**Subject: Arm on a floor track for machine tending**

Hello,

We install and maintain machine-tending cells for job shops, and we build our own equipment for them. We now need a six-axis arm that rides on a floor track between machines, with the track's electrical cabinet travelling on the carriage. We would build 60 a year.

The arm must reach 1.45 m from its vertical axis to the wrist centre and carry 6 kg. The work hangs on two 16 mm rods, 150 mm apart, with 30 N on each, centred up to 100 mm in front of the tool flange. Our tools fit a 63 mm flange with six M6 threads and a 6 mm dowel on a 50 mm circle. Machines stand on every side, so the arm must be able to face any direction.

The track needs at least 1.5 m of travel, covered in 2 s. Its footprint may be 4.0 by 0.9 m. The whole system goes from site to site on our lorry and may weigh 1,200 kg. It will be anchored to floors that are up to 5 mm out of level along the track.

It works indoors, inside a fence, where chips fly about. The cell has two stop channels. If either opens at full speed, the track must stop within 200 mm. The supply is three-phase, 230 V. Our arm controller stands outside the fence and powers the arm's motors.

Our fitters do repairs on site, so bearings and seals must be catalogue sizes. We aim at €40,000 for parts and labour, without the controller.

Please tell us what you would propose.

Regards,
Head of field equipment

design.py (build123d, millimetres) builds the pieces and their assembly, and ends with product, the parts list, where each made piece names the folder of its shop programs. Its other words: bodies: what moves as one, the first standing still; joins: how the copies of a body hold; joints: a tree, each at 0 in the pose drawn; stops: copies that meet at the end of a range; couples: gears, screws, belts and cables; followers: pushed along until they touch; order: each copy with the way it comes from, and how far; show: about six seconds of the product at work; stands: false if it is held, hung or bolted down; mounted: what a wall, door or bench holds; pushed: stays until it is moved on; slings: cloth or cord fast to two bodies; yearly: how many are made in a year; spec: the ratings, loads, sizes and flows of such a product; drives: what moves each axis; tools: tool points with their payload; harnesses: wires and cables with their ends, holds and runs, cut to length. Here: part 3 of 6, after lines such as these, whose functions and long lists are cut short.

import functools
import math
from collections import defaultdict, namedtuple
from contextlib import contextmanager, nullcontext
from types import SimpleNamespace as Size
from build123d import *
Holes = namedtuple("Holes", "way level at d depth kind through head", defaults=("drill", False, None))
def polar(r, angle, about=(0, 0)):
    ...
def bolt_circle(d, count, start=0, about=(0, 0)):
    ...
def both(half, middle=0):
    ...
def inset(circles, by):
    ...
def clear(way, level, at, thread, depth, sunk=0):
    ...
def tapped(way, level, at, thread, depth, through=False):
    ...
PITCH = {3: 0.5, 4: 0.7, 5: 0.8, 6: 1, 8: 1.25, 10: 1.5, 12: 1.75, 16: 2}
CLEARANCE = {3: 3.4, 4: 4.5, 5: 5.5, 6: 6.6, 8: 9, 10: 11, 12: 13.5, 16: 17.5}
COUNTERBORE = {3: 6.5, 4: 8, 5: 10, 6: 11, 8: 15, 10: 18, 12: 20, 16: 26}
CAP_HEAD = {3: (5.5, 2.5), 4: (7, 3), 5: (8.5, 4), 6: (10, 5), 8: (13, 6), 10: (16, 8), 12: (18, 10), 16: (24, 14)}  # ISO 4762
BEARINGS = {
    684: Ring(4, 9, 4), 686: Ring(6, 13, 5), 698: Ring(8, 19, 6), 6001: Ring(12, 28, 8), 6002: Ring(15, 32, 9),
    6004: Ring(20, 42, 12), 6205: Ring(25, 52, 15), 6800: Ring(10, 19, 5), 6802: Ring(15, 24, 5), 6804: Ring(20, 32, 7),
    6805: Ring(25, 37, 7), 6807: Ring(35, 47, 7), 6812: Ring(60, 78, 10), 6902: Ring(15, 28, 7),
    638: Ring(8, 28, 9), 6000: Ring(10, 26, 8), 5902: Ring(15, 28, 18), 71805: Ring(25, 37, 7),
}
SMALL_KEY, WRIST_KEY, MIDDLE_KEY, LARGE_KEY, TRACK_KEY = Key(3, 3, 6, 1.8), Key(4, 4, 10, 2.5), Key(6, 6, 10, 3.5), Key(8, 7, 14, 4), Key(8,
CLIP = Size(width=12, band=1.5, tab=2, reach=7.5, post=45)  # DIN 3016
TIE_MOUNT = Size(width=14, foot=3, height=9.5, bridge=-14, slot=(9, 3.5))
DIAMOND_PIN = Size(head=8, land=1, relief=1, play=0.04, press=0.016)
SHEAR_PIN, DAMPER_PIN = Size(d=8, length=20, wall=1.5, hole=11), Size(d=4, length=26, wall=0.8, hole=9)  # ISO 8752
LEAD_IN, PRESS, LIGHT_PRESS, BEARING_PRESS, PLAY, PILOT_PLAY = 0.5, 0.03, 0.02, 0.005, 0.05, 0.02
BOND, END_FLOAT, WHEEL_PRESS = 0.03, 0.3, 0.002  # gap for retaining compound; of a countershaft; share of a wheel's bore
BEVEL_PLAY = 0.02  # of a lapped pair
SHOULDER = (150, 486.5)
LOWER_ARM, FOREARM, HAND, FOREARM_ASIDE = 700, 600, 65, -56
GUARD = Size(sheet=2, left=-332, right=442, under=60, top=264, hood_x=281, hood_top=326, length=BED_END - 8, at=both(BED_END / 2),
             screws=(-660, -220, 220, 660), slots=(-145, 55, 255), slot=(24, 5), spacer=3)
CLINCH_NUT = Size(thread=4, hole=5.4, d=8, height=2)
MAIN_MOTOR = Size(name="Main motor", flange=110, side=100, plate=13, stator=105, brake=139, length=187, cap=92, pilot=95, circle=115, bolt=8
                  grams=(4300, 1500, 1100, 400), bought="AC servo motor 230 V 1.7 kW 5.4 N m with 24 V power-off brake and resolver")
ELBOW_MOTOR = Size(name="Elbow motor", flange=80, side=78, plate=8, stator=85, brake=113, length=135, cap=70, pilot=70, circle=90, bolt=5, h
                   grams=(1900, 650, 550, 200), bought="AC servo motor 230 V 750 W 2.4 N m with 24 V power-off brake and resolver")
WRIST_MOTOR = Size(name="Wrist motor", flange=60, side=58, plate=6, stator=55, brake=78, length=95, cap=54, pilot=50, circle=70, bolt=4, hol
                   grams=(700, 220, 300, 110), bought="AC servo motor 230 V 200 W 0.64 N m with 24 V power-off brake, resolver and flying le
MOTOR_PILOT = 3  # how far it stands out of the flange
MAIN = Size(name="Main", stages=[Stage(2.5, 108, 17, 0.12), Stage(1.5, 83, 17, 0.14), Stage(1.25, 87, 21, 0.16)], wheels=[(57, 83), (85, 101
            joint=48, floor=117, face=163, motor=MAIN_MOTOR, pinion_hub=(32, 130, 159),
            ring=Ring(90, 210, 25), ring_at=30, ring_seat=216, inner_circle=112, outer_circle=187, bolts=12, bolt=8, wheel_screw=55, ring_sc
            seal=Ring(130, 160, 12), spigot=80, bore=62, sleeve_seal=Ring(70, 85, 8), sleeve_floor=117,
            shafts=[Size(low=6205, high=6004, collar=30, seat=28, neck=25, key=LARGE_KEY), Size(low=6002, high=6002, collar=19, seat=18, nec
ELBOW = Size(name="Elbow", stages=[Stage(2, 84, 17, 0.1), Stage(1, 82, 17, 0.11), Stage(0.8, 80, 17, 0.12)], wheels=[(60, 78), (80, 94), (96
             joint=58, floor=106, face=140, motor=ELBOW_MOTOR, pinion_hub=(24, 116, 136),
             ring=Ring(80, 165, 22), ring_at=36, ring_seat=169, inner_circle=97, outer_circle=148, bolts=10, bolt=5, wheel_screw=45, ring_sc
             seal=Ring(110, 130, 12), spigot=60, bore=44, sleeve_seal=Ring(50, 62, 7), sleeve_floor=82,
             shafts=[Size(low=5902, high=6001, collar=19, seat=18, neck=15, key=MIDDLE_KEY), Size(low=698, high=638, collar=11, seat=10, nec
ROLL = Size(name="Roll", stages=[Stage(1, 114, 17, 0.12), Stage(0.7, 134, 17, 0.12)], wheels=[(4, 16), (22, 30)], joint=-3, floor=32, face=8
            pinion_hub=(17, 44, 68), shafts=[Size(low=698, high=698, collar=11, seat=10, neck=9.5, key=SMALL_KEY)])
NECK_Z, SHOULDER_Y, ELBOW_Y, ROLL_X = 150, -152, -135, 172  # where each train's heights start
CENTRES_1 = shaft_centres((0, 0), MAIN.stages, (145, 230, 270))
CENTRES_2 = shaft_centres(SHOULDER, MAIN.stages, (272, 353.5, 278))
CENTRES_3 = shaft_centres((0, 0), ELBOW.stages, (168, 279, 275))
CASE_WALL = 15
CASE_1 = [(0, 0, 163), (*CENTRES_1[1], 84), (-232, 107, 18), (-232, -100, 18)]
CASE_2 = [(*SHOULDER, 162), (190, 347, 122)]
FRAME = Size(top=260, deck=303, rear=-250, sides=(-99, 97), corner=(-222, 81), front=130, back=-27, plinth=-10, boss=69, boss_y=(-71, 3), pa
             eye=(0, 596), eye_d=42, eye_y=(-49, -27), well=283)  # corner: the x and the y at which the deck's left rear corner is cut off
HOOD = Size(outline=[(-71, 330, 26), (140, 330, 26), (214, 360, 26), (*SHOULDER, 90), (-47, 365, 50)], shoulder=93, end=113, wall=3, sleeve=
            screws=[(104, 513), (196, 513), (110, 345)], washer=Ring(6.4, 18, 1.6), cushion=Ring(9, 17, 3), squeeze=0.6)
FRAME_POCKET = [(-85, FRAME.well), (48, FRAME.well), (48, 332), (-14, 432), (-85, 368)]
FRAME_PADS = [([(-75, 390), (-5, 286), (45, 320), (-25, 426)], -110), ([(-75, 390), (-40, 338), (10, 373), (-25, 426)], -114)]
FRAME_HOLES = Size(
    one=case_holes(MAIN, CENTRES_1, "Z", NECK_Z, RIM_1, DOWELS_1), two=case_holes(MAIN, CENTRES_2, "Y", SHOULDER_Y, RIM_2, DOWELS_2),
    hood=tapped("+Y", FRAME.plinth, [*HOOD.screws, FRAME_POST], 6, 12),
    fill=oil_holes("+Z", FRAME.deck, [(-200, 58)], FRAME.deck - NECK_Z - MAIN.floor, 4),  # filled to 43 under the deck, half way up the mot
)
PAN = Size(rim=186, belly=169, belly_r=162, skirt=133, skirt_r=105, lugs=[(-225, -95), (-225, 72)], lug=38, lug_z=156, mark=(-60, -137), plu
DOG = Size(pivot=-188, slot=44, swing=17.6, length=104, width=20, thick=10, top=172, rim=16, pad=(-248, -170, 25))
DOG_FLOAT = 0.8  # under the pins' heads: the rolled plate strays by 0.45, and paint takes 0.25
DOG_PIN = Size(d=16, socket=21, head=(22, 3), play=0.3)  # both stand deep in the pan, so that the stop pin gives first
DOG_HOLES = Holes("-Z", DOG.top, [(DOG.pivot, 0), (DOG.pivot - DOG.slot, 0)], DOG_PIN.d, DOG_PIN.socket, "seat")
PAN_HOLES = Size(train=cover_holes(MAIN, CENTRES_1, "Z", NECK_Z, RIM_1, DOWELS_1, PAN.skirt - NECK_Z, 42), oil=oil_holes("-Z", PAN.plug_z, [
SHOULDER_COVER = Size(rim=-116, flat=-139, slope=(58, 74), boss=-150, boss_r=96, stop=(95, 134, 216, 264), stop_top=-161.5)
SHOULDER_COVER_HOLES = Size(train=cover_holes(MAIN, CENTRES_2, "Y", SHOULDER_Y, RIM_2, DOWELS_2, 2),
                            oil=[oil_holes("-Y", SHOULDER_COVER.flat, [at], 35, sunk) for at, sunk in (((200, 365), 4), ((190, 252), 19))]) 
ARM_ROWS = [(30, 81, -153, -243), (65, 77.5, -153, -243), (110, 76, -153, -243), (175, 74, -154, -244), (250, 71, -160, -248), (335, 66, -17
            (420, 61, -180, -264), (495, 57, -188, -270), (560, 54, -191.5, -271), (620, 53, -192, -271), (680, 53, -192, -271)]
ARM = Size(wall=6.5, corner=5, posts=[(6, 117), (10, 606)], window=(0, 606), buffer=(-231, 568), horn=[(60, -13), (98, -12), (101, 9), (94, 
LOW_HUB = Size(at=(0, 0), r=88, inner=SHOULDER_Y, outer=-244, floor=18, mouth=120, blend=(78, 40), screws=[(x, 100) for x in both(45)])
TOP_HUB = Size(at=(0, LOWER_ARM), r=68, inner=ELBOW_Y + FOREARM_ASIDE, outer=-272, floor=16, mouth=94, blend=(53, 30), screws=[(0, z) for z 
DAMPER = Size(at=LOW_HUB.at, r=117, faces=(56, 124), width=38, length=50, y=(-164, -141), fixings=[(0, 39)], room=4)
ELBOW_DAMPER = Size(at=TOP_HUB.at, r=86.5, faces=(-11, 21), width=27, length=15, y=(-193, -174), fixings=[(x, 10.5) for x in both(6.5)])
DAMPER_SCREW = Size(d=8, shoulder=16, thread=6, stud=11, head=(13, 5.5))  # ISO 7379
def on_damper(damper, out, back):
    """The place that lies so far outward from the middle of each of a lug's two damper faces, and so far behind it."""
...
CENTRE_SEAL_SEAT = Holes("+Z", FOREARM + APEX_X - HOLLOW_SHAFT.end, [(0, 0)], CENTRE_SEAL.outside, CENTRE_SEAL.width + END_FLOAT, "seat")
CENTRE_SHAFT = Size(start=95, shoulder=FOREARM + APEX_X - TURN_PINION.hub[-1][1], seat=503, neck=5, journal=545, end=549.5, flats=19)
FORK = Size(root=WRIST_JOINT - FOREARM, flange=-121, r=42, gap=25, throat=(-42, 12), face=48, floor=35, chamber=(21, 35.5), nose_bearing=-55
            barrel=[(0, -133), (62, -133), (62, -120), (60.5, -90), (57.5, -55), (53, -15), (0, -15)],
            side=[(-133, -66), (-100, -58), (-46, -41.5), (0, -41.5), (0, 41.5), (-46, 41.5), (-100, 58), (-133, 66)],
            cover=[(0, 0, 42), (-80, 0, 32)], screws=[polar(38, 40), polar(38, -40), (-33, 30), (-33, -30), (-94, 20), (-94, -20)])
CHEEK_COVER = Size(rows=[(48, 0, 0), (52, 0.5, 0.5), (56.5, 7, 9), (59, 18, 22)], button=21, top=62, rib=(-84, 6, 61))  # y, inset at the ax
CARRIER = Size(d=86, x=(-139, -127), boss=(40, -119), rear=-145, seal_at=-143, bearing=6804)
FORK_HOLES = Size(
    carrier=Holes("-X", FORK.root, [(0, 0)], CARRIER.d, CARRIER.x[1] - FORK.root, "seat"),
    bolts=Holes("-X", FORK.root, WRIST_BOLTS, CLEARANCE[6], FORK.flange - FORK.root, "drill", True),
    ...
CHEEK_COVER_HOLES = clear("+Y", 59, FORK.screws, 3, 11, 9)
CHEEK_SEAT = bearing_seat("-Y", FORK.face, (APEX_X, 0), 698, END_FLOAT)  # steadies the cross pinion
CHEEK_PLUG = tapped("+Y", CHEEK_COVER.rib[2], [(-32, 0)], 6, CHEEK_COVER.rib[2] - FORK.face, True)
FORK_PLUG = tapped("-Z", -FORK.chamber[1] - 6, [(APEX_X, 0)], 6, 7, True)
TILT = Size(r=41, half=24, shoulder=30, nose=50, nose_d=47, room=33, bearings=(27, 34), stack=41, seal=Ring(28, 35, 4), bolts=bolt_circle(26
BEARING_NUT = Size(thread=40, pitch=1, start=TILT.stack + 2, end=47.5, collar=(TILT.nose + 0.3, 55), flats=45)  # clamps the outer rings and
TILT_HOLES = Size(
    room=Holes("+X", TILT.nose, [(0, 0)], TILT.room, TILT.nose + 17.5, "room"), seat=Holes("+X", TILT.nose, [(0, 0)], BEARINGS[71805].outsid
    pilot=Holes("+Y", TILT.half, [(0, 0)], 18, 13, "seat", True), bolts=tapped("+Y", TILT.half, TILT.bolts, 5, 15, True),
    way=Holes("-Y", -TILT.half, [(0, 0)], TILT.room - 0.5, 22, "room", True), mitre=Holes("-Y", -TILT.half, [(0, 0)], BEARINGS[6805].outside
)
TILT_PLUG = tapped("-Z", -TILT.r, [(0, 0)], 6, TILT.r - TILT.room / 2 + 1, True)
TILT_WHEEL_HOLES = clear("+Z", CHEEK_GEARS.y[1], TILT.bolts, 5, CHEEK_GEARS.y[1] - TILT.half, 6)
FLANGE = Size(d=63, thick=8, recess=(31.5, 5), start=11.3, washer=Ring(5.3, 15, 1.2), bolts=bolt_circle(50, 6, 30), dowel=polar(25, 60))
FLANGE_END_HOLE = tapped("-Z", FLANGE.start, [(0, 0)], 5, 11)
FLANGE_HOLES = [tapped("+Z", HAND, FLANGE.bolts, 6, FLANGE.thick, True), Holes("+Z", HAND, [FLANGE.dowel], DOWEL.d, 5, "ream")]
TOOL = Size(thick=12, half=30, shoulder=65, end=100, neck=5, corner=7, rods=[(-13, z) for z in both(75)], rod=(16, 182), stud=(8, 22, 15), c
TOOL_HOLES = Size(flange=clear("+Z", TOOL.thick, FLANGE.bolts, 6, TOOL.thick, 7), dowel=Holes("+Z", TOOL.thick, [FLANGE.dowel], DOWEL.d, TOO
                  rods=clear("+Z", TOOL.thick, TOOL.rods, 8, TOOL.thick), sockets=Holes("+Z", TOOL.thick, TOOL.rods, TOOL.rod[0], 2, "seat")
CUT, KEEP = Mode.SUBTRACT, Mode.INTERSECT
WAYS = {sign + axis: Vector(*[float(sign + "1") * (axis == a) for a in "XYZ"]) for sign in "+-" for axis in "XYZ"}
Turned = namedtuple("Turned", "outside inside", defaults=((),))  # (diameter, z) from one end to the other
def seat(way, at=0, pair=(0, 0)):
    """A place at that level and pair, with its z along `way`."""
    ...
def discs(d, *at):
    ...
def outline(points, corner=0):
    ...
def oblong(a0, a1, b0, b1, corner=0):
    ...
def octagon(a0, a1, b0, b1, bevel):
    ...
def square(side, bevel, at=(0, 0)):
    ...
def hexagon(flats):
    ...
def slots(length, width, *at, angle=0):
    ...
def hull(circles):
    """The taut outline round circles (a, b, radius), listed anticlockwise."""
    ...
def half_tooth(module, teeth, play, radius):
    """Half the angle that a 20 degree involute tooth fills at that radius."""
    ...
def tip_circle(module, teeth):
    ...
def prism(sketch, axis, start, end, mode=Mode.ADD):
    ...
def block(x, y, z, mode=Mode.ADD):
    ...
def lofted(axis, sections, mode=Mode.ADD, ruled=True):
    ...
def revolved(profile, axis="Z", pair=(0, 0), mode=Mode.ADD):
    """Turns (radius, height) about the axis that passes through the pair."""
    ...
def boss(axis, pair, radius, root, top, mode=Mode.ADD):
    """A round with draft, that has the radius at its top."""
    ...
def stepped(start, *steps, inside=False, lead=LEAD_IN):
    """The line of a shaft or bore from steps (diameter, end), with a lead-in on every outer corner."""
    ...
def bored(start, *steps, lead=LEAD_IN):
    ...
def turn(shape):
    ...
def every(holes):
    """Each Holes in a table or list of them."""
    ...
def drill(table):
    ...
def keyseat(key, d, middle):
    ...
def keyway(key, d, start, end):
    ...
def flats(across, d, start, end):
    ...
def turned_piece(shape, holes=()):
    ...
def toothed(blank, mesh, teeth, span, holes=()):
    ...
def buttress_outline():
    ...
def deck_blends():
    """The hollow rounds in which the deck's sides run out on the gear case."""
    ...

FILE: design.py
def frame_casting():
    joint_1, joint_2, (right, left) = NECK_Z + MAIN.joint, SHOULDER_Y + MAIN.joint, FRAME.sides
    with BuildPart() as frame:
        prism(hull(CASE_1), "Z", joint_1, FRAME.top - 6)
        lofted("Z", [(FRAME.top - 6, hull(CASE_1)), (FRAME.top, hull(inset(CASE_1, 12)))])
        prism(outline([(FRAME.rear, right), (FRAME.front, right), (FRAME.front, left), (FRAME.corner[0], left), (FRAME.rear, FRAME.corner[1])]), "Z", FRAME.top - 12, FRAME.deck)
        add(deck_blends())
        boss("Z", CENTRES_1[1], 36, FRAME.top - 2, 289)
        lofted("Z", [(FRAME.deck, square(FRAME.pad + 4, 22, CENTRES_1[3])), (NECK_Z + MAIN.face, square(FRAME.pad - 8, 14, CENTRES_1[3]))])
        prism(hull(CASE_2), "Y", joint_2, FRAME.back)
        lofted("Y", [(FRAME.back, hull(CASE_2)), (FRAME.plinth - 2, hull(inset(CASE_2, 58)))])
        prism(buttress_outline(), "Y", right, FRAME.back - 1)
        prism(hull(HOOD.outline) + oblong(-97, FRAME.front, FRAME.deck - 2, 330), "Y", FRAME.back - 3, FRAME.plinth)
        prism(discs(2 * FRAME.boss, CENTRES_2[3]), "Y", *FRAME.boss_y)
        prism(square(MAIN_MOTOR.flange, 15, CENTRES_2[3]), "Y", FRAME.boss_y[1], SHOULDER_Y + MAIN.face)
        prism(hull([(*FRAME.eye, 38), (5, 520, 14), (100, 626, 14)]) - discs(FRAME.eye_d, FRAME.eye), "Y", *FRAME.eye_y)  # lifting eye
        for corners, face in FRAME_PADS:
            prism(outline(corners), "Y", face, right + 1)
        prism(hull(inset(CASE_2, -5)), "Y", -170, joint_2, CUT)
        # oil space of axis 1
        prism(hull(inset(CASE_1, CASE_WALL)), "Z", joint_1, 241, CUT)
        prism(discs(136, CENTRES_1[1]), "Z", joint_1, 253.5, CUT)
        prism(oblong(-234, 52, -84, 80, 50) + discs(117, CENTRES_1[2]) + discs(54, CENTRES_1[1]), "Z", joint_1, NECK_Z + MAIN.floor, CUT)
        prism(oblong(58, FRAME.front - 12, -20, left - 12, 8), "Z", joint_1, FRAME.deck - 12, CUT)
        # oil space of axis 2 and the cable well
        prism(hull(inset(CASE_2, CASE_WALL)), "Y", joint_2, SHOULDER_Y + MAIN.floor, CUT)
        prism(outline(FRAME_POCKET, 8), "Y", right + 12, left - 12, CUT)
    return frame.part


def make_turning_frame():
    with BuildPart() as frame:
        add(frame_casting())
        drill(FRAME_HOLES)
    return frame.part


def pan_casting():
    (inner, outer, floor), joint = PAN.well, NECK_Z + MAIN.joint
    with BuildPart() as pan:
        lofted("Z", [(PAN.rim, hull(inset(CASE_1, 0.3))), (joint, hull(CASE_1))])
        boss("Z", (0, 0), PAN.belly_r, PAN.rim + 1, PAN.belly)
        boss("Z", (0, 0), PAN.skirt_r, PAN.belly + 1, PAN.skirt)
        for centre, radius, under in zip(CENTRES_1[1:], (36, 24), (172, 176)):
            boss("Z", centre, radius, PAN.rim + 1, under)
        boss("Z", PAN.plug, 11, PAN.rim + 1, PAN.plug_z)
        revolved([(inner, joint), (outer, joint), (outer - 2, floor), (inner + 2, floor)], mode=CUT)
        boss("Z", CENTRES_1[1], 35, floor - 1, joint)
        rear, front, half = DOG.pad
        lofted("Z", [(z, oblong(rear - by, front + by, *both(half + by), 8 + by)) for z, by in ((DOG.top, 0), (PAN.rim + 1, 0.5))])
        lofted("Z", [(z, square(side, 4, PAN.mark)) for z, side in ((PAN.belly + 0.5, 30), (PAN.rim + 1, 31))])  # calibration block
        for at in PAN.lugs:  # seats for the optional blocks that narrow the range
            lofted("Z", [(PAN.lug_z, square(PAN.lug, 5, at)), (PAN.rim + 1, square(PAN.lug + 2, 5, at))])
    return pan.part


def make_gear_pan():
    with BuildPart() as pan:
        add(pan_casting())
        drill([PAN_HOLES, DOG_HOLES])
    return pan.part


def dog_outline():
    with BuildSketch() as sketch:
        add(hull([(0, 0, DOG.rim), *[(*polar(DOG.slot, a), DOG.rim) for a in both(DOG.swing, 180)]]))
        add(oblong(-DOG.length, 0, *both(DOG.width / 2), 4))
        add(outline([(x, side * half) for x, half, side in ((-84, DOG.width / 2, -1), (-50, DOG.width, -1), (-50, DOG.width, 1), (-84, DOG.width / 2, 1))]))  # root of the finger
        add(discs(DOG_PIN.d + DOG_PIN.play), mode=CUT)
        SlotArc(Edge.make_three_point_arc(*[polar(DOG.slot, 180 + side * DOG.swing) for side in (-1, 0, 1)]), DOG_PIN.d + 0.5, mode=CUT)
    return sketch.sketch


def make_stop_dog():
    with BuildPart() as dog:
        prism(dog_outline(), "Z", -DOG.thick, 0)
    return dog.part


def dog_pin_blank():
    (head, height), shank = DOG_PIN.head, DOG_PIN.socket + DOG.thick + DOG_FLOAT
    return Turned(stepped(0, (DOG_PIN.d + PRESS, shank), (head, shank + height)))


def make_dog_pin():
    return turned_piece(dog_pin_blank())


def sector(centre, inner, outer, start, end, grow=0):
    with BuildSketch() as sketch:
        with BuildLine():
            arcs = [ThreePointArc(*[polar(r, a, centre) for a in (start - grow / 2, (start + end) / 2, end + grow / 2)]) for r in (inner - grow, outer + grow)]
            Line(arcs[0] @ 0, arcs[1] @ 0)
            Line(arcs[0] @ 1, arcs[1] @ 1)
        make_face()
    return sketch.sketch


def sloped_cover(case, joint, cover):
    crown = [(a, b, r - slope) for (a, b, r), slope in zip(case, cover.slope)]
    lofted("Y", [(joint, hull(case)), (cover.rim, hull(inset(case, 0.3))), (cover.flat, hull(crown))])


def shoulder_cover_casting():
    cover = SHOULDER_COVER
    with BuildPart() as casting:
        sloped_cover(CASE_2, SHOULDER_Y + MAIN.joint, cover)
        boss("Y", SHOULDER, cover.boss_r, cover.flat + 1, cover.boss + 5)
        boss("Y", SHOULDER, LOW_HUB.r - 2, cover.flat, cover.boss)
        lofted("Y", [(cover.rim, sector(SHOULDER, *cover.stop, 1)), (cover.stop_top, sector(SHOULDER, *cover.stop))])
    return casting.part


def make_shoulder_cover():
    with BuildPart() as cover:
        add(shoulder_cover_casting())
        drill(SHOULDER_COVER_HOLES)
    return cover.part


# Each screw tightens a wide washer on its sleeve; the washer holds the hood down through a squeezed rubber ring
HOOD_LEDGE = FRAME.plinth + HOOD.sleeve.width - HOOD.cushion.width + HOOD.squeeze
HOOD_HOLES = Holes("+Y", HOOD.end, HOOD.screws, HOOD.sleeve.outside + 0.6, HOOD.end - FRAME.plinth, "drill", True, (HOOD.washer.outside + 2, HOOD.end - HOOD_LEDGE))


def make_cable_hood():
    def rows(wall):
        return [(y, hull(inset(HOOD.outline, by))) for y, by in ((FRAME.plinth - wall, wall), (HOOD.shoulder - wall / 2, 3 + wall), (HOOD.shoulder + 4 - wall, 4 + wall), (HOOD.end - wall, 22 + wall / 2))]

    with BuildPart() as hood:
        lofted("Y", rows(0))
        lofted("Y", rows(HOOD.wall), CUT)
        prism(discs(17, *HOOD.screws), "Y", FRAME.plinth, HOOD.end - 1)
        prism(discs(HOOD_HOLES.head[0] + 2 * HOOD.wall, *HOOD.screws), "Y", HOOD_LEDGE - 4, HOOD.end - 1)
        block((-68, 85), (FRAME.plinth, 85), (FRAME.deck, FRAME.deck + 10), CUT)  # over the cable well
        prism(oblong(45, 84, FRAME.deck - 10, 338, 8), "Y", 80, HOOD.end, CUT)  # to motor 2
        prism(oblong(FRAME.plinth - 10, 20, 440, 475, 8), "X", -50, 12, CUT)  # to motor 1
        drill(HOOD_HOLES._replace(d=HOOD.sleeve.outside + 0.2))
    return hood.part


# ================================================================ lower arm
def arm_beam(wall, mode=Mode.ADD):
    lofted("Z", [(z, oblong(*both(half - wall), outer + wall, inner - wall, ARM.corner)) for z, half, inner, outer in ARM_ROWS], mode, ruled=False)


def stop_lug(damper):
    inner, outer = (on_damper(damper, out, damper.length) for out in both(damper.width / 2))
    return outline([*inner, *outer[::-1]])


def damper_beds(wall):
    """Open toward the arm's flanks, where the cover's sector runs in, and with room for the dampers to bulge."""
    inner, outer, back = SHOULDER_COVER.stop[0] - DAMPER.r - DAMPER.room - wall, DAMPER.width / 2 + DAMPER.room + wall, DAMPER.length + wall
    corners = zip(*[on_damper(DAMPER, *at) for at in ((inner, back), (outer, back), (outer, -60), (inner - 20, -60), (inner - 9, -39), (inner, -14))])
    return [outline(bed) for bed in corners]


def damper_holes(damper):
    height, screw = damper.y[1] - damper.y[0], DAMPER_SCREW
    d, head = (screw.d, (screw.head[0] + 1, height - screw.shoulder)) if damper is DAMPER else (DAMPER_PIN.d, None)
    return Holes("+Z", height, damper.fixings, d, height, "drill", True, head)


def make_damper(damper):
    with BuildPart() as pad:
        block(both(damper.width / 2), (0, damper.length), (0, damper_holes(damper).level))
        drill(damper_holes(damper))
    return pad.part


def hub_blends(hub, toward_beam):
    """The hollow rounds between a hub and both flanks of the beam."""
    flank, radius = hub.blend
    out = flank + radius - 0.5
    rise = toward_beam * math.sqrt((hub.r + radius - 0.5) ** 2 - out ** 2)
    centres = [(x, hub.at[1] + rise) for x in both(out)]
    return outline([hub.at, *centres]) - discs(2 * radius, *centres) - oblong(*both(flank - 3), *both(2 * hub.r, hub.at[1]))


def arm_hollow():
    with BuildPart() as room:
        arm_beam(ARM.wall)
        for bed in [*damper_beds(ARM.wall), oblong(*both(LOW_HUB.r), 0, DAMPER.r + DAMPER.width)]:
            prism(bed, "Y", LOW_HUB.inner - LOW_HUB.floor, LOW_HUB.inner, CUT)
    return room.part


def arm_casting():
    with BuildPart() as arm:
        arm_beam(0)
        prism(outline(HUB_CAP.fan), "Y", LOW_HUB.outer, LOW_HUB.outer + 4)
        prism(oblong(*both(CLAMP_COVER.size[0] / 2), *both(CLAMP_COVER.size[1] / 2, ARM.window[1]), 4), "Y", TOP_HUB.outer, TOP_HUB.outer + 4)
        prism(square(57, 2, ARM.buffer), "X", ARM_HOLES.buffer.level, -51)
        add(arm_hollow(), mode=CUT)
        for hub, post, toward_beam in zip((LOW_HUB, TOP_HUB), ARM.posts, (1, -1)):
            prism(hub_blends(hub, toward_beam), "Y", hub.outer + 4, hub.inner - 4)
            revolved([(0, hub.outer), (hub.r - 2, hub.outer), (hub.r, hub.outer + 2), (hub.r, hub.inner - 2), (hub.r - 2, hub.inner), (0, hub.inner)], "Y", hub.at)
            room = discs(hub.mouth + 10, hub.at) + oblong(*both(hub.r - 28), *sorted((hub.at[1], post[1])))
            prism(room, "Y", hub.outer + 9, hub.inner - hub.floor, CUT)
            prism(discs(22, post), "Y", hub.inner - hub.floor, hub.inner - 4)
        prism(outline([polar(r, a) for r, a in ((83, -48), (92, -48), (92, -66), (83, -66))]), "Y", -222, -190, CUT)  # calibration notch
        prism(outline([(x, LOWER_ARM + z) for x, z in ARM.horn]), "Y", TOP_HUB.inner - 15, TOP_HUB.inner - 2)  # carries the upper lug
        prism(discs(18, ARM_EARTH), "Y", LOW_HUB.inner - LOW_HUB.floor, LOW_HUB.inner - 4)
        prism(discs(16, *ARM_HOLES.damper_screws.at), "Y", DAMPER.y[0] - ARM_HOLES.damper_screws.depth, DAMPER.y[0])
        for damper in (DAMPER, ELBOW_DAMPER):
            prism(stop_lug(damper), "Y", *damper.y)
        for bed in damper_beds(0):
            prism(bed, "Y", *DAMPER.y, CUT)
    return arm.part


def make_lower_arm():
    with BuildPart() as arm:
        add(arm_casting())
        drill(ARM_HOLES)
    return arm.part


def cap_holes(screws, height=HUB_CAP.thick):
    return clear("-Y", -height, screws, 4, height, height - 3)


def hub_cap(hub, plate, button):
    with BuildPart() as cap:
        prism(plate, "Y", -HUB_CAP.thick, 0)
        prism(discs(button, hub.at), "Y", -HUB_CAP.thick - HUB_CAP.boss, 0)
        prism(discs(hub.mouth - 0.6, hub.at), "Y", 0, HUB_CAP.lip)
        prism(discs(hub.mouth - 7, hub.at), "Y", 3 - HUB_CAP.thick, HUB_CAP.lip, CUT)
        drill(cap_holes(hub.screws))
    return cap.part


def make_shoulder_cap():
    return hub_cap(LOW_HUB, discs(2 * HUB_CAP.low_r) + outline(HUB_CAP.fan, 6), HUB_CAP.low_boss)


def make_elbow_cap():
    return hub_cap(TOP_HUB, hull([(*TOP_HUB.at, HUB_CAP.top_r), (*TOP_HUB.screws[0], 8)]) + discs(16, TOP_HUB.screws[1]), HUB_CAP.top_boss)


def make_clamp_cover():
    (width, height), z = CLAMP_COVER.size, ARM.window[1]
    with BuildPart() as cover:
        prism(oblong(*both(width / 2), *both(height / 2, z), 4), "Y", -CLAMP_COVER.height, 0)
        prism(outline([(0, z - height / 2), (-16, z - height / 2), (-16, z + 10), (-11, z + height / 2), (0, z + height / 2)]), "X", *both(13))
        drill(cap_holes(CLAMP_COVER.screws, CLAMP_COVER.height))
    return cover.part


def make_buffer():
    with BuildPart() as buffer:
        lofted("Z", [(z, oblong(*both(half), *both(half))) for z, half in ((0, 28.5), (9, 28.5), (19, 8))])
        prism(discs(8), "Z", -9, 0)
    return buffer.part


# ================================================================ elbow housing
def box_section(top, wall=0):
    return octagon(BOX.y[0] + wall, BOX.y[1] - wall, BOX.under + wall, top - wall, BOX.bevel - 0.6 * wall)


def gear_block_outline(grow=0):
    return hull(inset(GEAR_BLOCK, -grow)) + oblong(-92, BOX.rear + 2, -112 - grow, 66 + grow)

def housing_casting():
    joint = ELBOW_Y + ELBOW.joint
    with BuildPart() as housing:
        lofted("X", [(x, box_section(top)) for x, top in BOX.tops])
        lofted("X", [(x, box_section(top, BOX.wall)) for x, top in BOX.tops], CUT)
        prism(discs(17, *BOX.bolts), "X", BOX.front - 28, BOX.front)
        prism(discs(14, *BOX.dowels), "X", BOX.front - 20, BOX.front)
        prism(discs(15, *BOX.screws), "X", BOX.rear, BOX.rear + 16)
        prism(discs(22, *BOX.pads), "Y", BOX.y[1] - 1, BOX.y[1] + 2)
        prism(hull(CASE_3), "Y", joint, BOX.y[0] - 0.5)
        prism(hull(CASE_EAR.outline), "Y", CASE_EAR.y, BOX.y[0] - 0.5)
        prism(hull(CASE_3) & oblong(BOX.rear, 120, -120, 120), "Y", BOX.y[0] - 1, BOX.y[0] + 3)
        prism(gear_block_outline(), "Y", BOX.y[0] - 1, BOX.y[0] + 5)
        prism(hull(GEAR_BLOCK), "Y", BOX.y[0], -14)
        prism(square(ELBOW_MOTOR.flange, 7, CENTRES_3[3]), "Y", -15, ELBOW_Y + ELBOW.face)
        prism(discs(182), "Y", joint, ELBOW_Y + ELBOW.sleeve_floor, CUT)  # oil space
        prism(hull([(*CENTRES_3[1], 45), (*CENTRES_3[2], 36)]), "Y", joint, ELBOW_Y + ELBOW.floor, CUT)
    return housing.part


def make_elbow_housing():
    with BuildPart() as housing:
        add(housing_casting())
        drill(HOUSING_HOLES)
    return housing.part


def elbow_cover_casting():
    cover = ELBOW_COVER
    with BuildPart() as casting:
        sloped_cover(CASE_3, ELBOW_Y + ELBOW.joint, cover)
        revolved([(0, cover.flat + 1), (cover.crown_r + 10, cover.flat + 1), (cover.crown_r, cover.crown), (0, cover.crown)], "Y")
        boss("Y", (0, 0), cover.boss_r, cover.crown + 1, cover.boss)
        lofted("Y", [(cover.rim, sector((0, 0), *cover.stop, 2)), (cover.boss, sector((0, 0), *cover.stop))])
        for at in cover.plugs:
            boss("Y", at, 12, cover.rim, ELBOW_COVER_HOLES.oil.level)
    return casting.part


def make_elbow_cover():
    with BuildPart() as cover:
        add(elbow_cover_casting())
        drill(ELBOW_COVER_HOLES)
    return cover.part


def motor_cover_body(wall):
    cover, front, far = MOTOR_COVER, BOX.rear + wall, -MOTOR_COVER.r - 5
    with BuildPart() as body:
        prism(box_section(BOX.tops[0][1], wall), "X", far, front)
        prism(outline([(-40, 138 - 1.13 * wall), (far, 138), (far, cover.waist - 6 - 1.13 * wall)]), "Z", -150, 110, CUT)
        corner = BOX.y[1] + BOX.tops[0][1] - BOX.bevel - 1.5 * wall
        lofted("X", [(x, outline([(reach, 0), (300, 0), (300, 300), (reach - 300, 300)])) for x, reach in ((BOX.rear - 2, corner + 1), (far, corner + cover.slope * (far - BOX.rear)))], CUT)
        bulge = [(front, 50), (front, BOX.y[1] - wall), (-24 - wall / 2, BOX.y[1] - wall), (-54 - wall / 2, cover.end - wall), (far, cover.end - wall), (far, 50)]
        prism(outline(bulge), "Z", cover.bulge[0] + wall, cover.bulge[1] - wall)
        revolved([(0, -45), (cover.r - 9 - wall, -45), (cover.r - wall, -5), (cover.r - wall, 160), (0, 160)], "Y", mode=KEEP)
    return body.part


MOTOR_COVER_HOLES = clear("-X", -MOTOR_COVER.r, BOX.screws, 5, MOTOR_COVER.r + BOX.rear, MOTOR_COVER.r + BOX.rear - 7)


def make_motor_cover():
    with BuildPart() as room:
        add(motor_cover_body(MOTOR_COVER.wall))
        prism(discs(19, *BOX.screws), "X", -MOTOR_COVER.r, 0, CUT)
    with BuildPart() as cover:
        add(motor_cover_body(0))
        add(room.part, mode=CUT)
        prism(hull(inset(GEAR_BLOCK, -0.6)) + outline([(-98, 73.7), (-88, -120.2), (0, -120.2), (0, 73.7)]), "Y", BOX.y[0] - 1, -13.5, CUT)
        outward, halves = Vector(CENTRES_3[3][0], 0, CENTRES_3[3][1]).normalized(), COVER_NOTCH.halves
        notch = outline([(y, half) for half, y in halves] + [(y, -half) for half, y in halves[::-1]], COVER_NOTCH.corner)
        extrude(Plane(outward * MOTOR_COVER.r, x_dir=WAYS["+Y"], z_dir=outward) * notch, -COVER_NOTCH.depth, mode=CUT)
        drill(MOTOR_COVER_HOLES)
    return cover.part


def front_plate_outline():
    """The housing's section, with a cheek that closes the whole of the nose's gear room."""
    top = BOX.tops[-1][1]
    with BuildSketch() as sketch:
        add(box_section(top))
        add(hull([(-21, top - 16, 16), *inset(NOSE.outline, -4)]))
        fillet(sketch.vertices().sort_by_distance((BOX.y[0], -70, 0))[0], 10)
    return sketch.sketch


def make_front_plate():
    with BuildPart() as plate:
        prism(front_plate_outline(), "X", BOX.front, BOX.face)
        chamfer(plate.faces().sort_by(Axis.X)[-1].edges(), 4)
        drill(FRONT_PLATE_HOLES)
    return plate.part


def make_motor_plate():
    with BuildPart() as plate:
        prism(outline(MOTOR_PLATE.outline, MOTOR_PLATE.corner), "X", *MOTOR_PLATE.x)
        drill(MOTOR_PLATE_HOLES)
    return plate.part


def nose_casting():
    with BuildPart() as nose:
        lofted("X", [(x, hull(inset(NOSE.outline, by))) for x, by in ((BOX.face, 0), (NOSE.step, 1), (NOSE.step + 1, 2.5), (NOSE.root, 3.5))])
        lofted("X", [(x, hull(inset([(0, 0, 64), *inset(NOSE.outline[1:], 1), NOSE.corner], by))) for x, by in ((BOX.face, 0), (NOSE.step - 1, 1))])
        revolved([(0, NOSE.root), *zip(NOSE.radii, (NOSE.root, NOSE.knee, NOSE.end)), (0, NOSE.end)], "X")
        for *centre, radius in NOSE.room:
            boss("X", centre, radius, BOX.face - 1, ROLL_X, CUT)
    return nose.part


def make_forearm_nose():
    with BuildPart() as nose:
        add(nose_casting())
        drill([NOSE_HOLES, NOSE_PLUGS])
    return nose.part


def pulley_radius(teeth):
    return BELT.pitch * teeth / (2 * math.pi) - BELT.inset


def pulley_grooves(teeth):
    width, depth = BELT.groove
    return Sketch([(Rot(0, 0, 360 * k / teeth) * slots(2 * width, width, (pulley_radius(teeth) - depth + width, 0))).face() for k in range(teeth)])


def pulley_blank(belt):
    rim, width = (2 * pulley_radius(BELT.large), belt.x + BELT.face), BEARINGS[belt.bearing].width
    if belt is BELT_5:
        line = stepped(belt.x, rim, (belt.hub + 3, BOX.front), (belt.hub, BOX.front + width), lead=0.3)
    else:
        line = stepped(MOTOR_PLATE.x[1] - width, (belt.hub, MOTOR_PLATE.x[1]), (belt.hub + 2.5, belt.x), rim, lead=0.3)
    return Turned(line, [(belt.flats, line[0][1]), (belt.flats, line[-1][1])])


def make_pulley(belt):
    with BuildPart() as pulley:
        turn(pulley_blank(belt))
        prism(pulley_grooves(BELT.large), "Z", belt.x, belt.x + BELT.face, CUT)
        block(both((belt.flats + PLAY) / 2), both((belt.shaft + PLAY) / 2), (MOTOR_PLATE.x[0], BOX.face), CUT)
    return pulley.part


def make_motor_pulley():
    with BuildPart() as pulley:
        turn(Turned(stepped(-7, (14, -1), (23, 0), (2 * pulley_radius(BELT.small), BELT.face), (23, BELT.face + 1), lead=0.2)))
        prism(pulley_grooves(BELT.small), "Z", 0, BELT.face, CUT)
        prism(discs(WRIST_MOTOR.shaft + PLAY) & oblong(-9, (WRIST_MOTOR.shaft + PLAY) / 2 - 0.5, -9, 9), "Z", -7, BELT.face + 1, CUT)
    return pulley.part


def make_belt(belt):
    wheels = [(0, 0, pulley_radius(BELT.large)), (*belt.motor, pulley_radius(BELT.small))]
    with BuildPart() as loop:
        prism(hull(inset(wheels, -BELT.back)) - hull(wheels), "X", *both(BELT.width / 2, belt.x + BELT.face / 2))
    return loop.part


# ================================================================ forearm and wrist
def tube_blank():
    ring, recess = BEARINGS[NOSE.bearing], FOREARM + CARRIER.x[0] - 2 * PLAY
    journals = stepped(ROLL_X, (ring.bore, NOSE.end - 10), (NOSE.seal.bore, TUBE_SKIN[0][1]), (TUBE_SKIN[0][0], 320))
    return Turned(journals[:-4] + TUBE_SKIN, bored(ROLL_X, (TUBE_BORE, 345), (76, recess), (CARRIER.d, WRIST_JOINT - 1.6), (CARRIER.d + 5.4, WRIST_JOINT)))


def make_forearm_tube():
    return turned_piece(tube_blank(), TUBE_HOLES)


def roll_wheel_blank():
    start, end = ROLL.wheels[0]
    return Turned(stepped(-4, (TUBE_BORE - PILOT_PLAY, 0), (65, start), (tip_circle(*ROLL.stages[0][:2]), end)),
                  bored(-4, (TUBE_SEAL.outside - 4, end - TUBE_SEAL.width - LEAD_IN), (TUBE_SEAL.outside, end)))


def make_roll_wheel():
    return toothed(roll_wheel_blank(), ROLL.stages[0], ROLL.stages[0].wheel, ROLL.wheels[0], ROLL_WHEEL_HOLES)


def make_hollow_shaft():
    shaft = HOLLOW_SHAFT
    with BuildPart() as tube:
        prism(discs(BELT_5.shaft) - discs(shaft.bore), "Z", shaft.start, shaft.end)
        flats(BELT_5.flats, BELT_5.shaft, shaft.start, shaft.start + shaft.flats[0])
        flats(BELT_5.flats, BELT_5.shaft, shaft.end - shaft.flats[1], shaft.end)
    return tube.part


def centre_shaft_blank():
    shaft = CENTRE_SHAFT
    return Turned(stepped(shaft.start, (BELT_6.shaft, shaft.shoulder), (TURN_PINION.bore, shaft.seat), (shaft.neck, shaft.journal), (BEARINGS[684].bore, shaft.end), lead=0.3))


def make_centre_shaft():
    shaft = CENTRE_SHAFT
    with BuildPart() as rod:
        turn(centre_shaft_blank())
        flats(BELT_6.flats, BELT_6.shaft, shaft.start, shaft.start + shaft.flats)
        block((shaft.neck / 2, 5), both(5), (shaft.shoulder, shaft.seat), CUT)
    return rod.part


def cheek_room():
    gears = CHEEK_GEARS
    return discs(tip_circle(gears.module, gears.wheel) + 2) + discs(tip_circle(gears.module, gears.idler) + 3, (IDLER_X, 0)) + discs(24, (APEX_X, 0))


def fork_casting():
    half, radius = FORK.chamber
    with BuildPart() as fork:
        revolved(FORK.barrel, "X")
        prism(outline(FORK.side), "Y", *both(70), KEEP)
        prism(hull(FORK.cover), "Y", *both(FORK.face))
        for side in (-1, 1):
            prism(oblong(-113, 60, *both(70)), "Y", side * FORK.face, side * 70, CUT)
        root = discs(2 * radius + 8.5, (APEX_X, 0)) + oblong(FORK.root, APEX_X, *both(radius + 4.25))
        throat, land = FORK.throat  # the gap is milled down to this land, which the tilt body swings past
        root = root + oblong(APEX_X, throat, *both(land)) - oblong(throat, 0, *both(70))
        prism(oblong(FORK.flange, 60, *both(70)) - root, "Y", *both(FORK.gap), CUT)
        prism(discs(2 * radius, (APEX_X, 0)) + oblong(FORK.root, APEX_X, *both(radius)), "Y", *both(half), CUT)  # bevel room
        block((FORK.nose_bearing, APEX_X + radius + 1), both(6.5), both(8))
    return fork.part


def make_wrist_fork():
    with BuildPart() as fork:
        add(fork_casting())
        for side in (-1, 1):
            prism(cheek_room(), "Y", side * FORK.floor, side * FORK.face, CUT)
        drill([FORK_HOLES, FORK_PLUG])
    return fork.part


def cheek_cover_casting():
    (x0, z0, r0), (x1, z1, r1) = FORK.cover
    with BuildPart() as cover:
        lofted("Y", [(y, hull([(x0, z0, r0 - a), (x1, z1, r1 - b)])) for y, a, b in CHEEK_COVER.rows])
        boss("Y", (0, 0), CHEEK_COVER.button, CHEEK_COVER.rows[-1][0], CHEEK_COVER.top)
        tail, half, crest = CHEEK_COVER.rib
        lofted("Y", [(y, hull([(0, 0, half + by + 1), (tail, 0, half + by - 1)])) for y, by in ((CHEEK_COVER.rows[-1][0], 0.5), (crest, 0))])
    return cover.part


def make_cheek_cover():
    with BuildPart() as cover:
        add(cheek_cover_casting())
        drill([CHEEK_COVER_HOLES, CHEEK_SEAT, CHEEK_PLUG])
    return cover.part


def carrier_blank():
    ring, (hub, front), floor = BEARINGS[CARRIER.bearing], CARRIER.boss, CARRIER.seal_at
    return Turned(stepped(CARRIER.rear, (hub, CARRIER.x[0]), (CARRIER.d - PLAY, CARRIER.x[1]), CARRIER.boss),
                  bored(CARRIER.rear, (TUBE_SEAL.outside - 4, floor), (TUBE_SEAL.outside, floor + TUBE_SEAL.width + LEAD_IN), (ring.outside - 4, front - 2 * ring.width), (ring.outside, front)))


def make_pinion_carrier():
    return turned_piece(carrier_blank())


def bevel_toe(gear):
    """From the apex to the gear's small face."""
    cone = math.atan2(gear.teeth, gear.mate)
    slant = gear.module * gear.teeth / 2 / math.sin(cone)
    return (slant * math.cos(cone) + 1.25 * gear.module * math.sin(cone)) * (1 - gear.face / slant)


def make_bevel(gear):
    """A straight bevel gear with its apex at the origin and a tooth on +x."""
    cone = math.atan2(gear.teeth, gear.mate)
    slant, virtual = gear.module * gear.teeth / 2 / math.sin(cone), gear.teeth / math.cos(cone)
    toe = 1 - gear.face / slant

    def heel(height):
        return slant * math.sin(cone) + height * gear.module * math.cos(cone), slant * math.cos(cone) - height * gear.module * math.sin(cone)

    def flank(height, side):
        radius = gear.module * (virtual / 2 + height)
        half = radius * math.radians(half_tooth(gear.module, virtual, BEVEL_PLAY, radius)) - BEVEL_PLAY / 2
        return Vector(heel(height)[0], side * half, heel(height)[1])

    heights = (-1.5, -0.5, 0, 0.5, 0.95)
    section = [flank(h, -1) for h in heights] + [flank(h, 1) for h in heights[::-1]]
    tooth = Solid.make_loft([Wire.make_polygon([p * size for p in section]) for size in (0.998, toe + 0.002)], ruled=True)
    (root, back), end = heel(-1.25), gear.hub[-1][1]
    hub = [(d / 2, z) for d, z in stepped(back + 0.5, *gear.hub, lead=0)]
    with BuildPart() as bevel:
        revolved([(gear.bore / 2, back * toe), (root * toe, back * toe), (root, back), *hub, (gear.bore / 2, end)])
        with PolarLocations(0, gear.teeth):
            add(tooth)
        if gear is TILT_PINION:
            prism(discs(BELT_5.shaft + PLAY) & oblong(*both((BELT_5.flats + PLAY) / 2), *both(10)), "Z", CENTRE_SEAL_SEAT.level, end, CUT)
            drill(CENTRE_SEAL_SEAT)
        elif gear is TURN_PINION:
            block(((CENTRE_SHAFT.neck + PLAY) / 2, 3.2), both(2), (back * toe, end))
        else:
            keyway(WRIST_KEY if gear is MITRE else SMALL_KEY, gear.bore, 0, end)
    return bevel.part


def cheek_tip(teeth):
    return tip_circle(CHEEK_GEARS.module, teeth), CHEEK_GEARS.y[1]


def cross_pinion_blank():
    journal = [(BEARINGS[698].bore + 2, FORK.face), (BEARINGS[698].bore, FORK.face + BEARINGS[698].width)]
    return Turned(stepped(10, (BEARINGS[6800].bore + BEARING_PRESS, CHEEK_GEARS.y[0]), cheek_tip(CHEEK_GEARS.pinion), *journal, lead=0.3))


def make_cross_pinion():
    with BuildPart() as pinion:
        add(toothed(cross_pinion_blank(), CHEEK_GEARS, CHEEK_GEARS.pinion, CHEEK_GEARS.y))
        keyseat(SMALL_KEY, TILT_CROWN.bore, CROWN_KEY)
    return pinion.part


def idler_blank():
    start, ring = CHEEK_GEARS.y[0], BEARINGS[6000]
    return Turned(stepped(start, cheek_tip(CHEEK_GEARS.idler), lead=0.3), bored(start, (ring.outside - 3, start + 1.5), (ring.outside + BOND, CHEEK_GEARS.y[1])))


def make_idler():
    return toothed(idler_blank(), CHEEK_GEARS, CHEEK_GEARS.idler, CHEEK_GEARS.y)


def tilt_wheel_blank():
    return Turned(stepped(16, (TILT_HOLES.pilot.d - PLAY, TILT.half), (BEARINGS[6807].bore, 34), (38, CHEEK_GEARS.y[0]), cheek_tip(CHEEK_GEARS.wheel), lead=0.3),
                  bored(16, (BEARINGS[686].outside, 21), (10, CHEEK_GEARS.y[1]), lead=0.3))


def make_tilt_wheel():
    return toothed(tilt_wheel_blank(), CHEEK_GEARS, CHEEK_GEARS.wheel, CHEEK_GEARS.y, TILT_WHEEL_HOLES)


def turn_wheel_blank():
    return Turned(stepped(-21, (BEARINGS[686].bore, -16), (8, 9), (MITRE.bore - BOND, MITRE.hub[-1][1]), (BEARINGS[6902].bore, 34), (18, CHEEK_GEARS.y[0]), cheek_tip(CHEEK_GEARS.wheel), lead=0.3))


def make_turn_wheel():
    with BuildPart() as wheel:
        add(toothed(turn_wheel_blank(), CHEEK_GEARS, CHEEK_GEARS.wheel, CHEEK_GEARS.y))
        keyseat(WRIST_KEY, MITRE.bore, MITRE_KEY)
    return wheel.part


def tilt_outline():
    return discs(2 * TILT.r) & oblong(-50, TILT.shoulder, -50, 50)


def make_tilt_body():
    with BuildPart() as body:
        prism(tilt_outline(), "Y", *both(TILT.half))
        prism(discs(TILT.nose_d), "X", 0, TILT.nose)
        drill([TILT_HOLES, TILT_PLUG])
        prism(discs(BEARING_NUT.thread), "X", BEARING_NUT.start, TILT.nose, CUT)
        prism(discs(BEARING_NUT.thread + 0.5), "X", TILT.stack, BEARING_NUT.start, CUT)  # thread relief
    return body.part


def bearing_nut_blank():
    nut, (under, top) = BEARING_NUT, BEARING_NUT.collar
    return Turned(stepped(TILT.stack, (BEARINGS[71805].outside - 0.4, nut.start), (nut.thread, nut.end), (nut.thread - 1.6, under), (TILT.nose_d, top), lead=0.3),
                  bored(TILT.stack, (TILT.room, top - TILT.seal.width), (TILT.seal.outside, top), lead=0.3))


def make_bearing_nut():
    with BuildPart() as nut:
        turn(bearing_nut_blank())
        flats(BEARING_NUT.flats, TILT.nose_d, *BEARING_NUT.collar)
    return nut.part


def flange_blank():
    ring, (recess, deep) = BEARINGS[71805], FLANGE.recess
    line = stepped(FLANGE.start, (MITRE.bore - BOND, TILT.bearings[0] + 0.3), (ring.bore, TILT.stack), (TILT.seal.bore, HAND - FLANGE.thick), (FLANGE.d, HAND))
    return Turned(line, [(0, FLANGE.start), (0, HAND - deep), (recess, HAND - deep), (recess, HAND - LEAD_IN), (recess + 2 * LEAD_IN, HAND)])


def make_tool_flange():
    with BuildPart() as flange:
        turn(flange_blank())
        keyseat(WRIST_KEY, MITRE.bore, MITRE_KEY)
        drill([FLANGE_HOLES, FLANGE_END_HOLE])
    return flange.part


# ================================================================ tool
def tool_outline():
    side = [(-TOOL.half, TOOL.end), (TOOL.neck, TOOL.end), (TOOL.neck, TOOL.shoulder), (TOOL.half, TOOL.shoulder)]
    return outline(side + [(x, -y) for x, y in side[::-1]], TOOL.corner)


def make_tool_plate():
    with BuildPart() as plate:
        prism(tool_outline(), "Z", 0, TOOL.thick)
        drill(TOOL_HOLES)
    return plate.part


ROD_HOLES = tapped("+Z", TOOL.rod[1], [(0, 0)], 8, 14)
ROD_BLANK = Turned(stepped(-TOOL.stud[1], (TOOL.stud[0], 0), TOOL.rod))
COLLAR_BLANK = Turned(stepped(0, TOOL.collar[:2], lead=1), bored(0, (TOOL.rod[0] + PLAY, TOOL.collar[1])))
COLLAR_HOLE = tapped("+X", TOOL.collar[0] / 2, [(0, TOOL.collar[1] / 2)], 4, 7, True)
END_RING_BLANK = Turned(stepped(0, TOOL.ring, lead=2), bored(0, (CLEARANCE[8], 2), (COUNTERBORE[8], TOOL.ring[1])))


def make_support_rod():
    return turned_piece(ROD_BLANK, ROD_HOLES)


def make_collar():
    return turned_piece(COLLAR_BLANK, COLLAR_HOLE)


def make_end_ring():
    return turned_piece(END_RING_BLANK)


# ================================================================ bought parts
def make_screw(thread, length):
    head, socket = CAP_HEAD[thread]
    with BuildPart() as screw:
        revolved([(0, -length), (thread * 0.4, -length), (thread / 2, thread / 10 - length), (thread / 2, 0), (head / 2, 0), (head / 2, thread * 0.9), (head / 2 - thread / 10, thread), (0, thread)])
        prism(hexagon(socket), "Z", thread * 0.45, thread, CUT)
    return screw.part


def make_set_screw(thread, length):
    with BuildPart() as screw:
        turn(Turned(stepped(-length, (thread, 0), lead=0.4)))
        prism(hexagon(thread / 2), "Z", -length / 2, 0, CUT)
    return screw.part


def make_washer_screw(thread, length):
    washer = thread / 5
    with BuildPart() as screw:
        with Locations((0, 0, washer)):
            add(make_screw(thread, length))
        prism(discs(2 * thread + 1), "Z", 0, washer)
    return screw.part


def make_shoulder_screw(size):
    head, height = size.head
    with BuildPart() as screw:
        turn(Turned(stepped(-size.stud, (size.thread, 0), (size.d, size.shoulder), (head, size.shoulder + height), lead=0.2)))
        prism(hexagon(size.d / 2), "Z", size.shoulder + height / 2, size.shoulder + height, CUT)
    return screw.part


def make_nut(thread, across, height):
    with BuildPart() as nut:
        prism(hexagon(across) - discs(thread), "Z", 0, height)
    return nut.part


def make_clinch_nut():
    nut, under = CLINCH_NUT, -GUARD.sheet - CLINCH_NUT.height
    return turned_piece(Turned(stepped(under, (nut.d, -GUARD.sheet), (nut.hole, 0), lead=0), bored(under, (nut.thread, 0), lead=0)))


def make_oil_plug():
    with BuildPart() as plug:
        turn(Turned(stepped(-8, (10, 0), (18, 4))))
        prism(hexagon(5), "Z", 0, 4, CUT)
    return plug.part


def make_pin(d, length):
    return turned_piece(Turned(stepped(0, (d, length), lead=0.6)))


def make_diamond_pin(d, length):
    pin, shank = DIAMOND_PIN, length - DIAMOND_PIN.head
    edge, tip = pin.land / 2, math.sqrt((d - pin.play) ** 2 - pin.land ** 2) / 2
    flank = [(edge, -d), (edge, -tip), (d / 2 - pin.relief, 0), (edge, tip), (edge, d), (2 * d, 0)]
    with BuildPart() as locator:
        turn(Turned(stepped(0, (d + pin.press, shank), (d - pin.play, length), lead=0.6)))
        for side in (-1, 1):
            prism(outline([(side * x, y) for x, y in flank]), "Z", shank, length, CUT)
    return locator.part


def make_spring_pin(pin):
    with BuildPart() as tube:
        turn(Turned(stepped(0, (pin.d, pin.length), lead=pin.wall / 2), bored(0, (pin.d - 2 * pin.wall, pin.length), lead=0)))
        block((0, pin.d), both(pin.wall / 3), (0, pin.length), CUT)
    return tube.part


def make_ring(bore, outside, width):
    return turned_piece(Turned([(outside, 0), (outside, width)], [(bore, 0), (bore, width)]))


def make_o_ring(bore):
    with BuildPart() as ring:
        Torus(bore / 2 + 1, 1)
    return ring.part


def make_key(key):
    with BuildPart() as feather:
        prism(slots(key.length, key.width, angle=90), "X", 0, key.height)
    return feather.part


CLIP_HOLE = clear("+Z", CLIP.tab, [(0, 0)], 6, CLIP.tab)


def clip_centre(d):
    return CLIP.reach + d / 2, CLIP.tab - CLIP.band - d / 2


def make_cable_clip(d):
    with BuildPart() as clip:
        prism(discs(CLIP.width) + oblong(0, clip_centre(d)[0] - 1, *both(CLIP.width / 2)), "Z", 0, CLIP.tab)
        prism(discs(d + 2 * CLIP.band, clip_centre(d)), "Y", *both(CLIP.width / 2))
        prism(discs(d, clip_centre(d)), "Y", *both(CLIP.width / 2), CUT)
        drill(CLIP_HOLE)
    return clip.part


TIE_MOUNT_HOLE = clear("+Z", TIE_MOUNT.foot, [(0, 0)], 6, TIE_MOUNT.foot)


def make_tie_mount():
    size, (length, height) = TIE_MOUNT, TIE_MOUNT.slot
    with BuildPart() as mount:
        prism(discs(size.width) + oblong(*both(size.width / 2), size.bridge, 0), "Z", 0, size.foot)
        prism(oblong(*both(length / 2 + 3, size.bridge), 0, size.height) - oblong(*both(length / 2, size.bridge), size.foot, size.foot + height), "X", *both(size.width / 2))
        drill(TIE_MOUNT_HOLE)
    return mount.part


def make_spacer(thread, across, length, stud):
    with BuildPart() as spacer:
        prism(hexagon(across), "Z", 0, length)
        if stud:
            prism(discs(thread), "Z", -stud, 0)
        prism(discs(thread), "Z", length - 2.5 * thread if stud else 0, length, CUT)
    return spacer.part


def make_bearing(number, outer):
    bore, outside, width = BEARINGS[number]
    parting = bore + 0.32 * (outside - bore)
    return make_ring(parting + 0.1, outside, width) if outer else make_ring(bore, parting, width)


def roller_ring_holes(train):
    return clear("+Z", train.ring.width, bolt_circle(train.outer_circle, train.bolts), train.bolt, train.ring.width, train.ring.width - 16)


def make_roller_ring(train, outer):
    bore, outside, width = train.ring
    parting = (bore + outside) / 2 - 2 + 0.1 * outer
    race = [(parting, 0), (parting, width / 2 - 5), (parting + 10, width / 2), (parting, width / 2 + 5), (parting, width)]
    if outer:
        return turned_piece(Turned(stepped(0, (outside, width)), race), roller_ring_holes(train))
    return turned_piece(Turned(race, bored(0, (bore, width))), clear("+Z", width, bolt_circle(train.inner_circle, train.bolts), train.bolt, width))


def make_lip_seal(seal):
    lip, rim, width = seal.bore / 2, seal.outside / 2, seal.width
    with BuildPart() as ring:
        revolved([(lip + 1, 0), (rim, 0), (rim, width), (rim - 1.2, width), (rim - 1.2, 1.5), (lip + 2.2, 1.5), (lip + 1.8, width - 1), (lip + PRESS, width - 1), (lip + PRESS, width - 2)])
    return ring.part


def make_slim_lip_seal(seal):
    lip, rim, width = seal.bore / 2, seal.outside / 2, seal.width
    with BuildPart() as ring:
        revolved([(lip + 0.5, 0), (rim, 0), (rim, width), (rim - 0.7, width), (rim - 0.7, 1), (lip + 0.9, 1), (lip + 0.6, width - 0.5), (lip + PRESS, width - 0.5), (lip + PRESS, width - 1.5)])
    return ring.part


def motor_section(motor):
    half, notch = motor.side / 2, motor.circle / 2 / math.sqrt(2) - CAP_HEAD[motor.bolt][0] / 2 - 1.5
    corner = [(half, notch - 2), (half - 2, notch), (notch + 3, notch), (notch, notch + 3), (notch, half - 2), (notch - 2, half)]
    return outline([polar(math.hypot(x, y), math.degrees(math.atan2(y, x)) + 90 * k) for k in range(4) for x, y in corner])


def rotor_line(motor, gap=0):
    """Shaft, magnet drum, brake disc and resolver rotor; with a gap, the room that they run in."""
    drums = [(0.5, motor.plate + 6, motor.stator - 8), (0.6, motor.stator + 6, motor.stator + 10), (0.35, motor.brake + 3, motor.length - 6)]
    steps = [step for share, start, end in drums for step in ((motor.shaft + gap, start - gap), (share * motor.side + 6 * gap, end + gap))]
    return Turned(stepped(-motor.out, *steps, lead=0))


def motor_holes(motor):
    return clear("+Z", motor.plate, bolt_circle(motor.circle, 4, 45), motor.bolt, motor.plate)._replace(d=motor.hole)


def motor_seal_seat(motor):
    """In the pilot of a motor that stands in oil: its lip seal keeps winding and brake dry."""
    return Holes("-Z", -MOTOR_PILOT, [(0, 0)], motor.seal.outside, motor.seal.width + LEAD_IN, "seat")


def motor_socket(motor):
    """Mini-Fit 2 x 7, with its mouth toward +x."""
    mouth, z = motor.socket
    block((mouth - 16, mouth), both(17), both(7, z))
    block((mouth - 9.5, mouth), both(15.5), both(5, z), CUT)


def make_stator(motor):
    with BuildPart() as stator:
        prism(square(motor.flange, motor.flange / 11), "Z", 0, motor.plate)
        prism(motor_section(motor), "Z", motor.plate, motor.stator)
        turn(Turned(stepped(-MOTOR_PILOT, (motor.pilot - PLAY, 1))))
        if motor is ELBOW_MOTOR:
            motor_socket(motor)
        if motor.ring:
            prism(discs(motor.ring + 5) - discs(motor.ring - 0.2), "Z", 0, 1.6, CUT)
        if motor.seal:
            drill(motor_seal_seat(motor))
        add(turned_piece(rotor_line(motor, 0.1)), mode=CUT)
        drill(motor_holes(motor))
    return stator.part


def make_rotor(motor):
    with BuildPart() as rotor:
        turn(rotor_line(motor))
        block((motor.shaft / 2 - 0.5, motor.shaft), both(motor.shaft), (-motor.out, -3.5), CUT)
    return rotor.part


def make_brake(motor):
    with BuildPart() as brake:
        prism(motor_section(motor), "Z", motor.stator, motor.brake)
        add(turned_piece(rotor_line(motor, 0.1)), mode=CUT)
    return brake.part


def make_resolver(motor):
    with BuildPart() as cap:
        if motor is MAIN_MOTOR:
            turn(Turned(stepped(motor.brake, (motor.cap, motor.length), lead=1)))
            block(both(32), (0, 49), (motor.brake, motor.length))  # terminal box
            prism(discs(19, *[(y, motor.socket[1]) for y in both(13)]), "X", 0, motor.socket[0])  # M17 sockets
        else:
            prism(square(motor.cap, motor.cap / 4), "Z", motor.brake, motor.length)
        if motor is WRIST_MOTOR:
            block((motor.socket[0] - 16, motor.socket[0]), both(17), both(7, motor.socket[1]))  # outlet of the leads
        add(turned_piece(rotor_line(motor, 0.1)), mode=CUT)
    return cap.part


# ================================================================ parts list and order of assembly
ORANGE, TEAL, MINT, MUSTARD = "#8f4015 paint", "#1b9a9a paint", "#9be3cf paint", "#bfb428 paint"

IRON, CAST_ALUMINIUM, ALUMINIUM = "cast iron", "aluminium A356", "aluminium 6061-T6"
STEEL, SHEET, GEAR_STEEL, TOUGH_STEEL = "mild steel S235", "steel DC01", "case-hardening steel 16MnCr5", "alloy steel 42CrMo4"
MAKERS, PIECES, PLACES, BODIES = {}, {}, defaultdict(list), defaultdict(list)
JOINS, JOINTS, STOPS, COUPLES, DRIVES, BENCHES, CLIPS, EARTHS = [], [], [], [], [], [[]], {}, {}


def made(name, material, finish, maker, *sizes, **more):
    MAKERS[name] = functools.partial(maker, *sizes)
    PIECES[name] = {"folder": name.lower().replace(" ", "_"), "material": material, "finish": finish, **more}
    return name


def bought(name, sold_as, maker, *sizes, **more):
    MAKERS[name] = functools.partial(maker, *sizes)
    PIECES[name] = {"bought": sold_as, **more}
    return name


def copies(name):
    shape = MAKERS[name]()
    return [place * shape for place in PLACES[name]]


def point(frame, x=0, y=0, z=0):
    return [round(v, 4) for v in (frame * Pos(x, y, z)).position]


def toward(frame, way="+Z"):
    return [round(v, 7) for v in (frame * Pos(WAYS.get(way, way))).position - frame.position]


def threads(table):
    return [{"male": False, "d": h.d, "pitch": PITCH[h.d], "from": point(mouth), "to": point(mouth, z=-h.depth)} for h in every(table) for mouth in mouths(Pos(), h)]


def thread(male, d, start, end, pitch=None):
    return {"male": male, "d": d, "pitch": pitch or PITCH[d], "from": [0, 0, start], "to": [0, 0, end]}


def mouths(frame, holes, rise=0):
    return [frame * seat(holes.way, holes.level, pair) * Pos(0, 0, rise) for pair in holes.at]


def copy(piece, body, place):
    PLACES[piece].append(place)
    BODIES[body].append(f"{piece}-{len(PLACES[piece])}")
    return BODIES[body][-1]


def put(names, way, travel=80, **more):
    BENCHES[-1].append({"put": list(names), **({"from": way, "travel": travel} if BENCHES[-1] and not more else more)})


def join(one, other, how="press"):
    JOINS.append([one, other, how])


def fit(piece, body, place, way="+Z", travel=80, to=None, how="press", **more):
    """One step: the copy, or a list of like copies, comes from `way` in its own frame."""
    places = place if isinstance(place, list) else [place]
    names = [copy(piece, body, p) for p in places]
    put(names, toward(places[0], way), travel, **more)
    for name in names if to else ():
        join(name, to, how)
    return names if isinstance(place, list) else names[0]


@contextmanager
def aside(name, frame, way="+Z", travel=150, path=None):
    """A group that is built on the bench and then fitted as one."""
    BENCHES.append([])
    yield
    steps = BENCHES.pop()
    first = not BENCHES[-1]
    BENCHES[-1] += [{"group": name, "steps": steps}, {"put": ["@" + name], **({} if first else way_out(frame, path) or {"from": toward(frame, way), "travel": travel})}]


def way_out(frame, path):
    """Straight moves from a copy's place outward, where one is not enough."""
    return {"path": [toward(frame, move) for move in path]} if path else {}
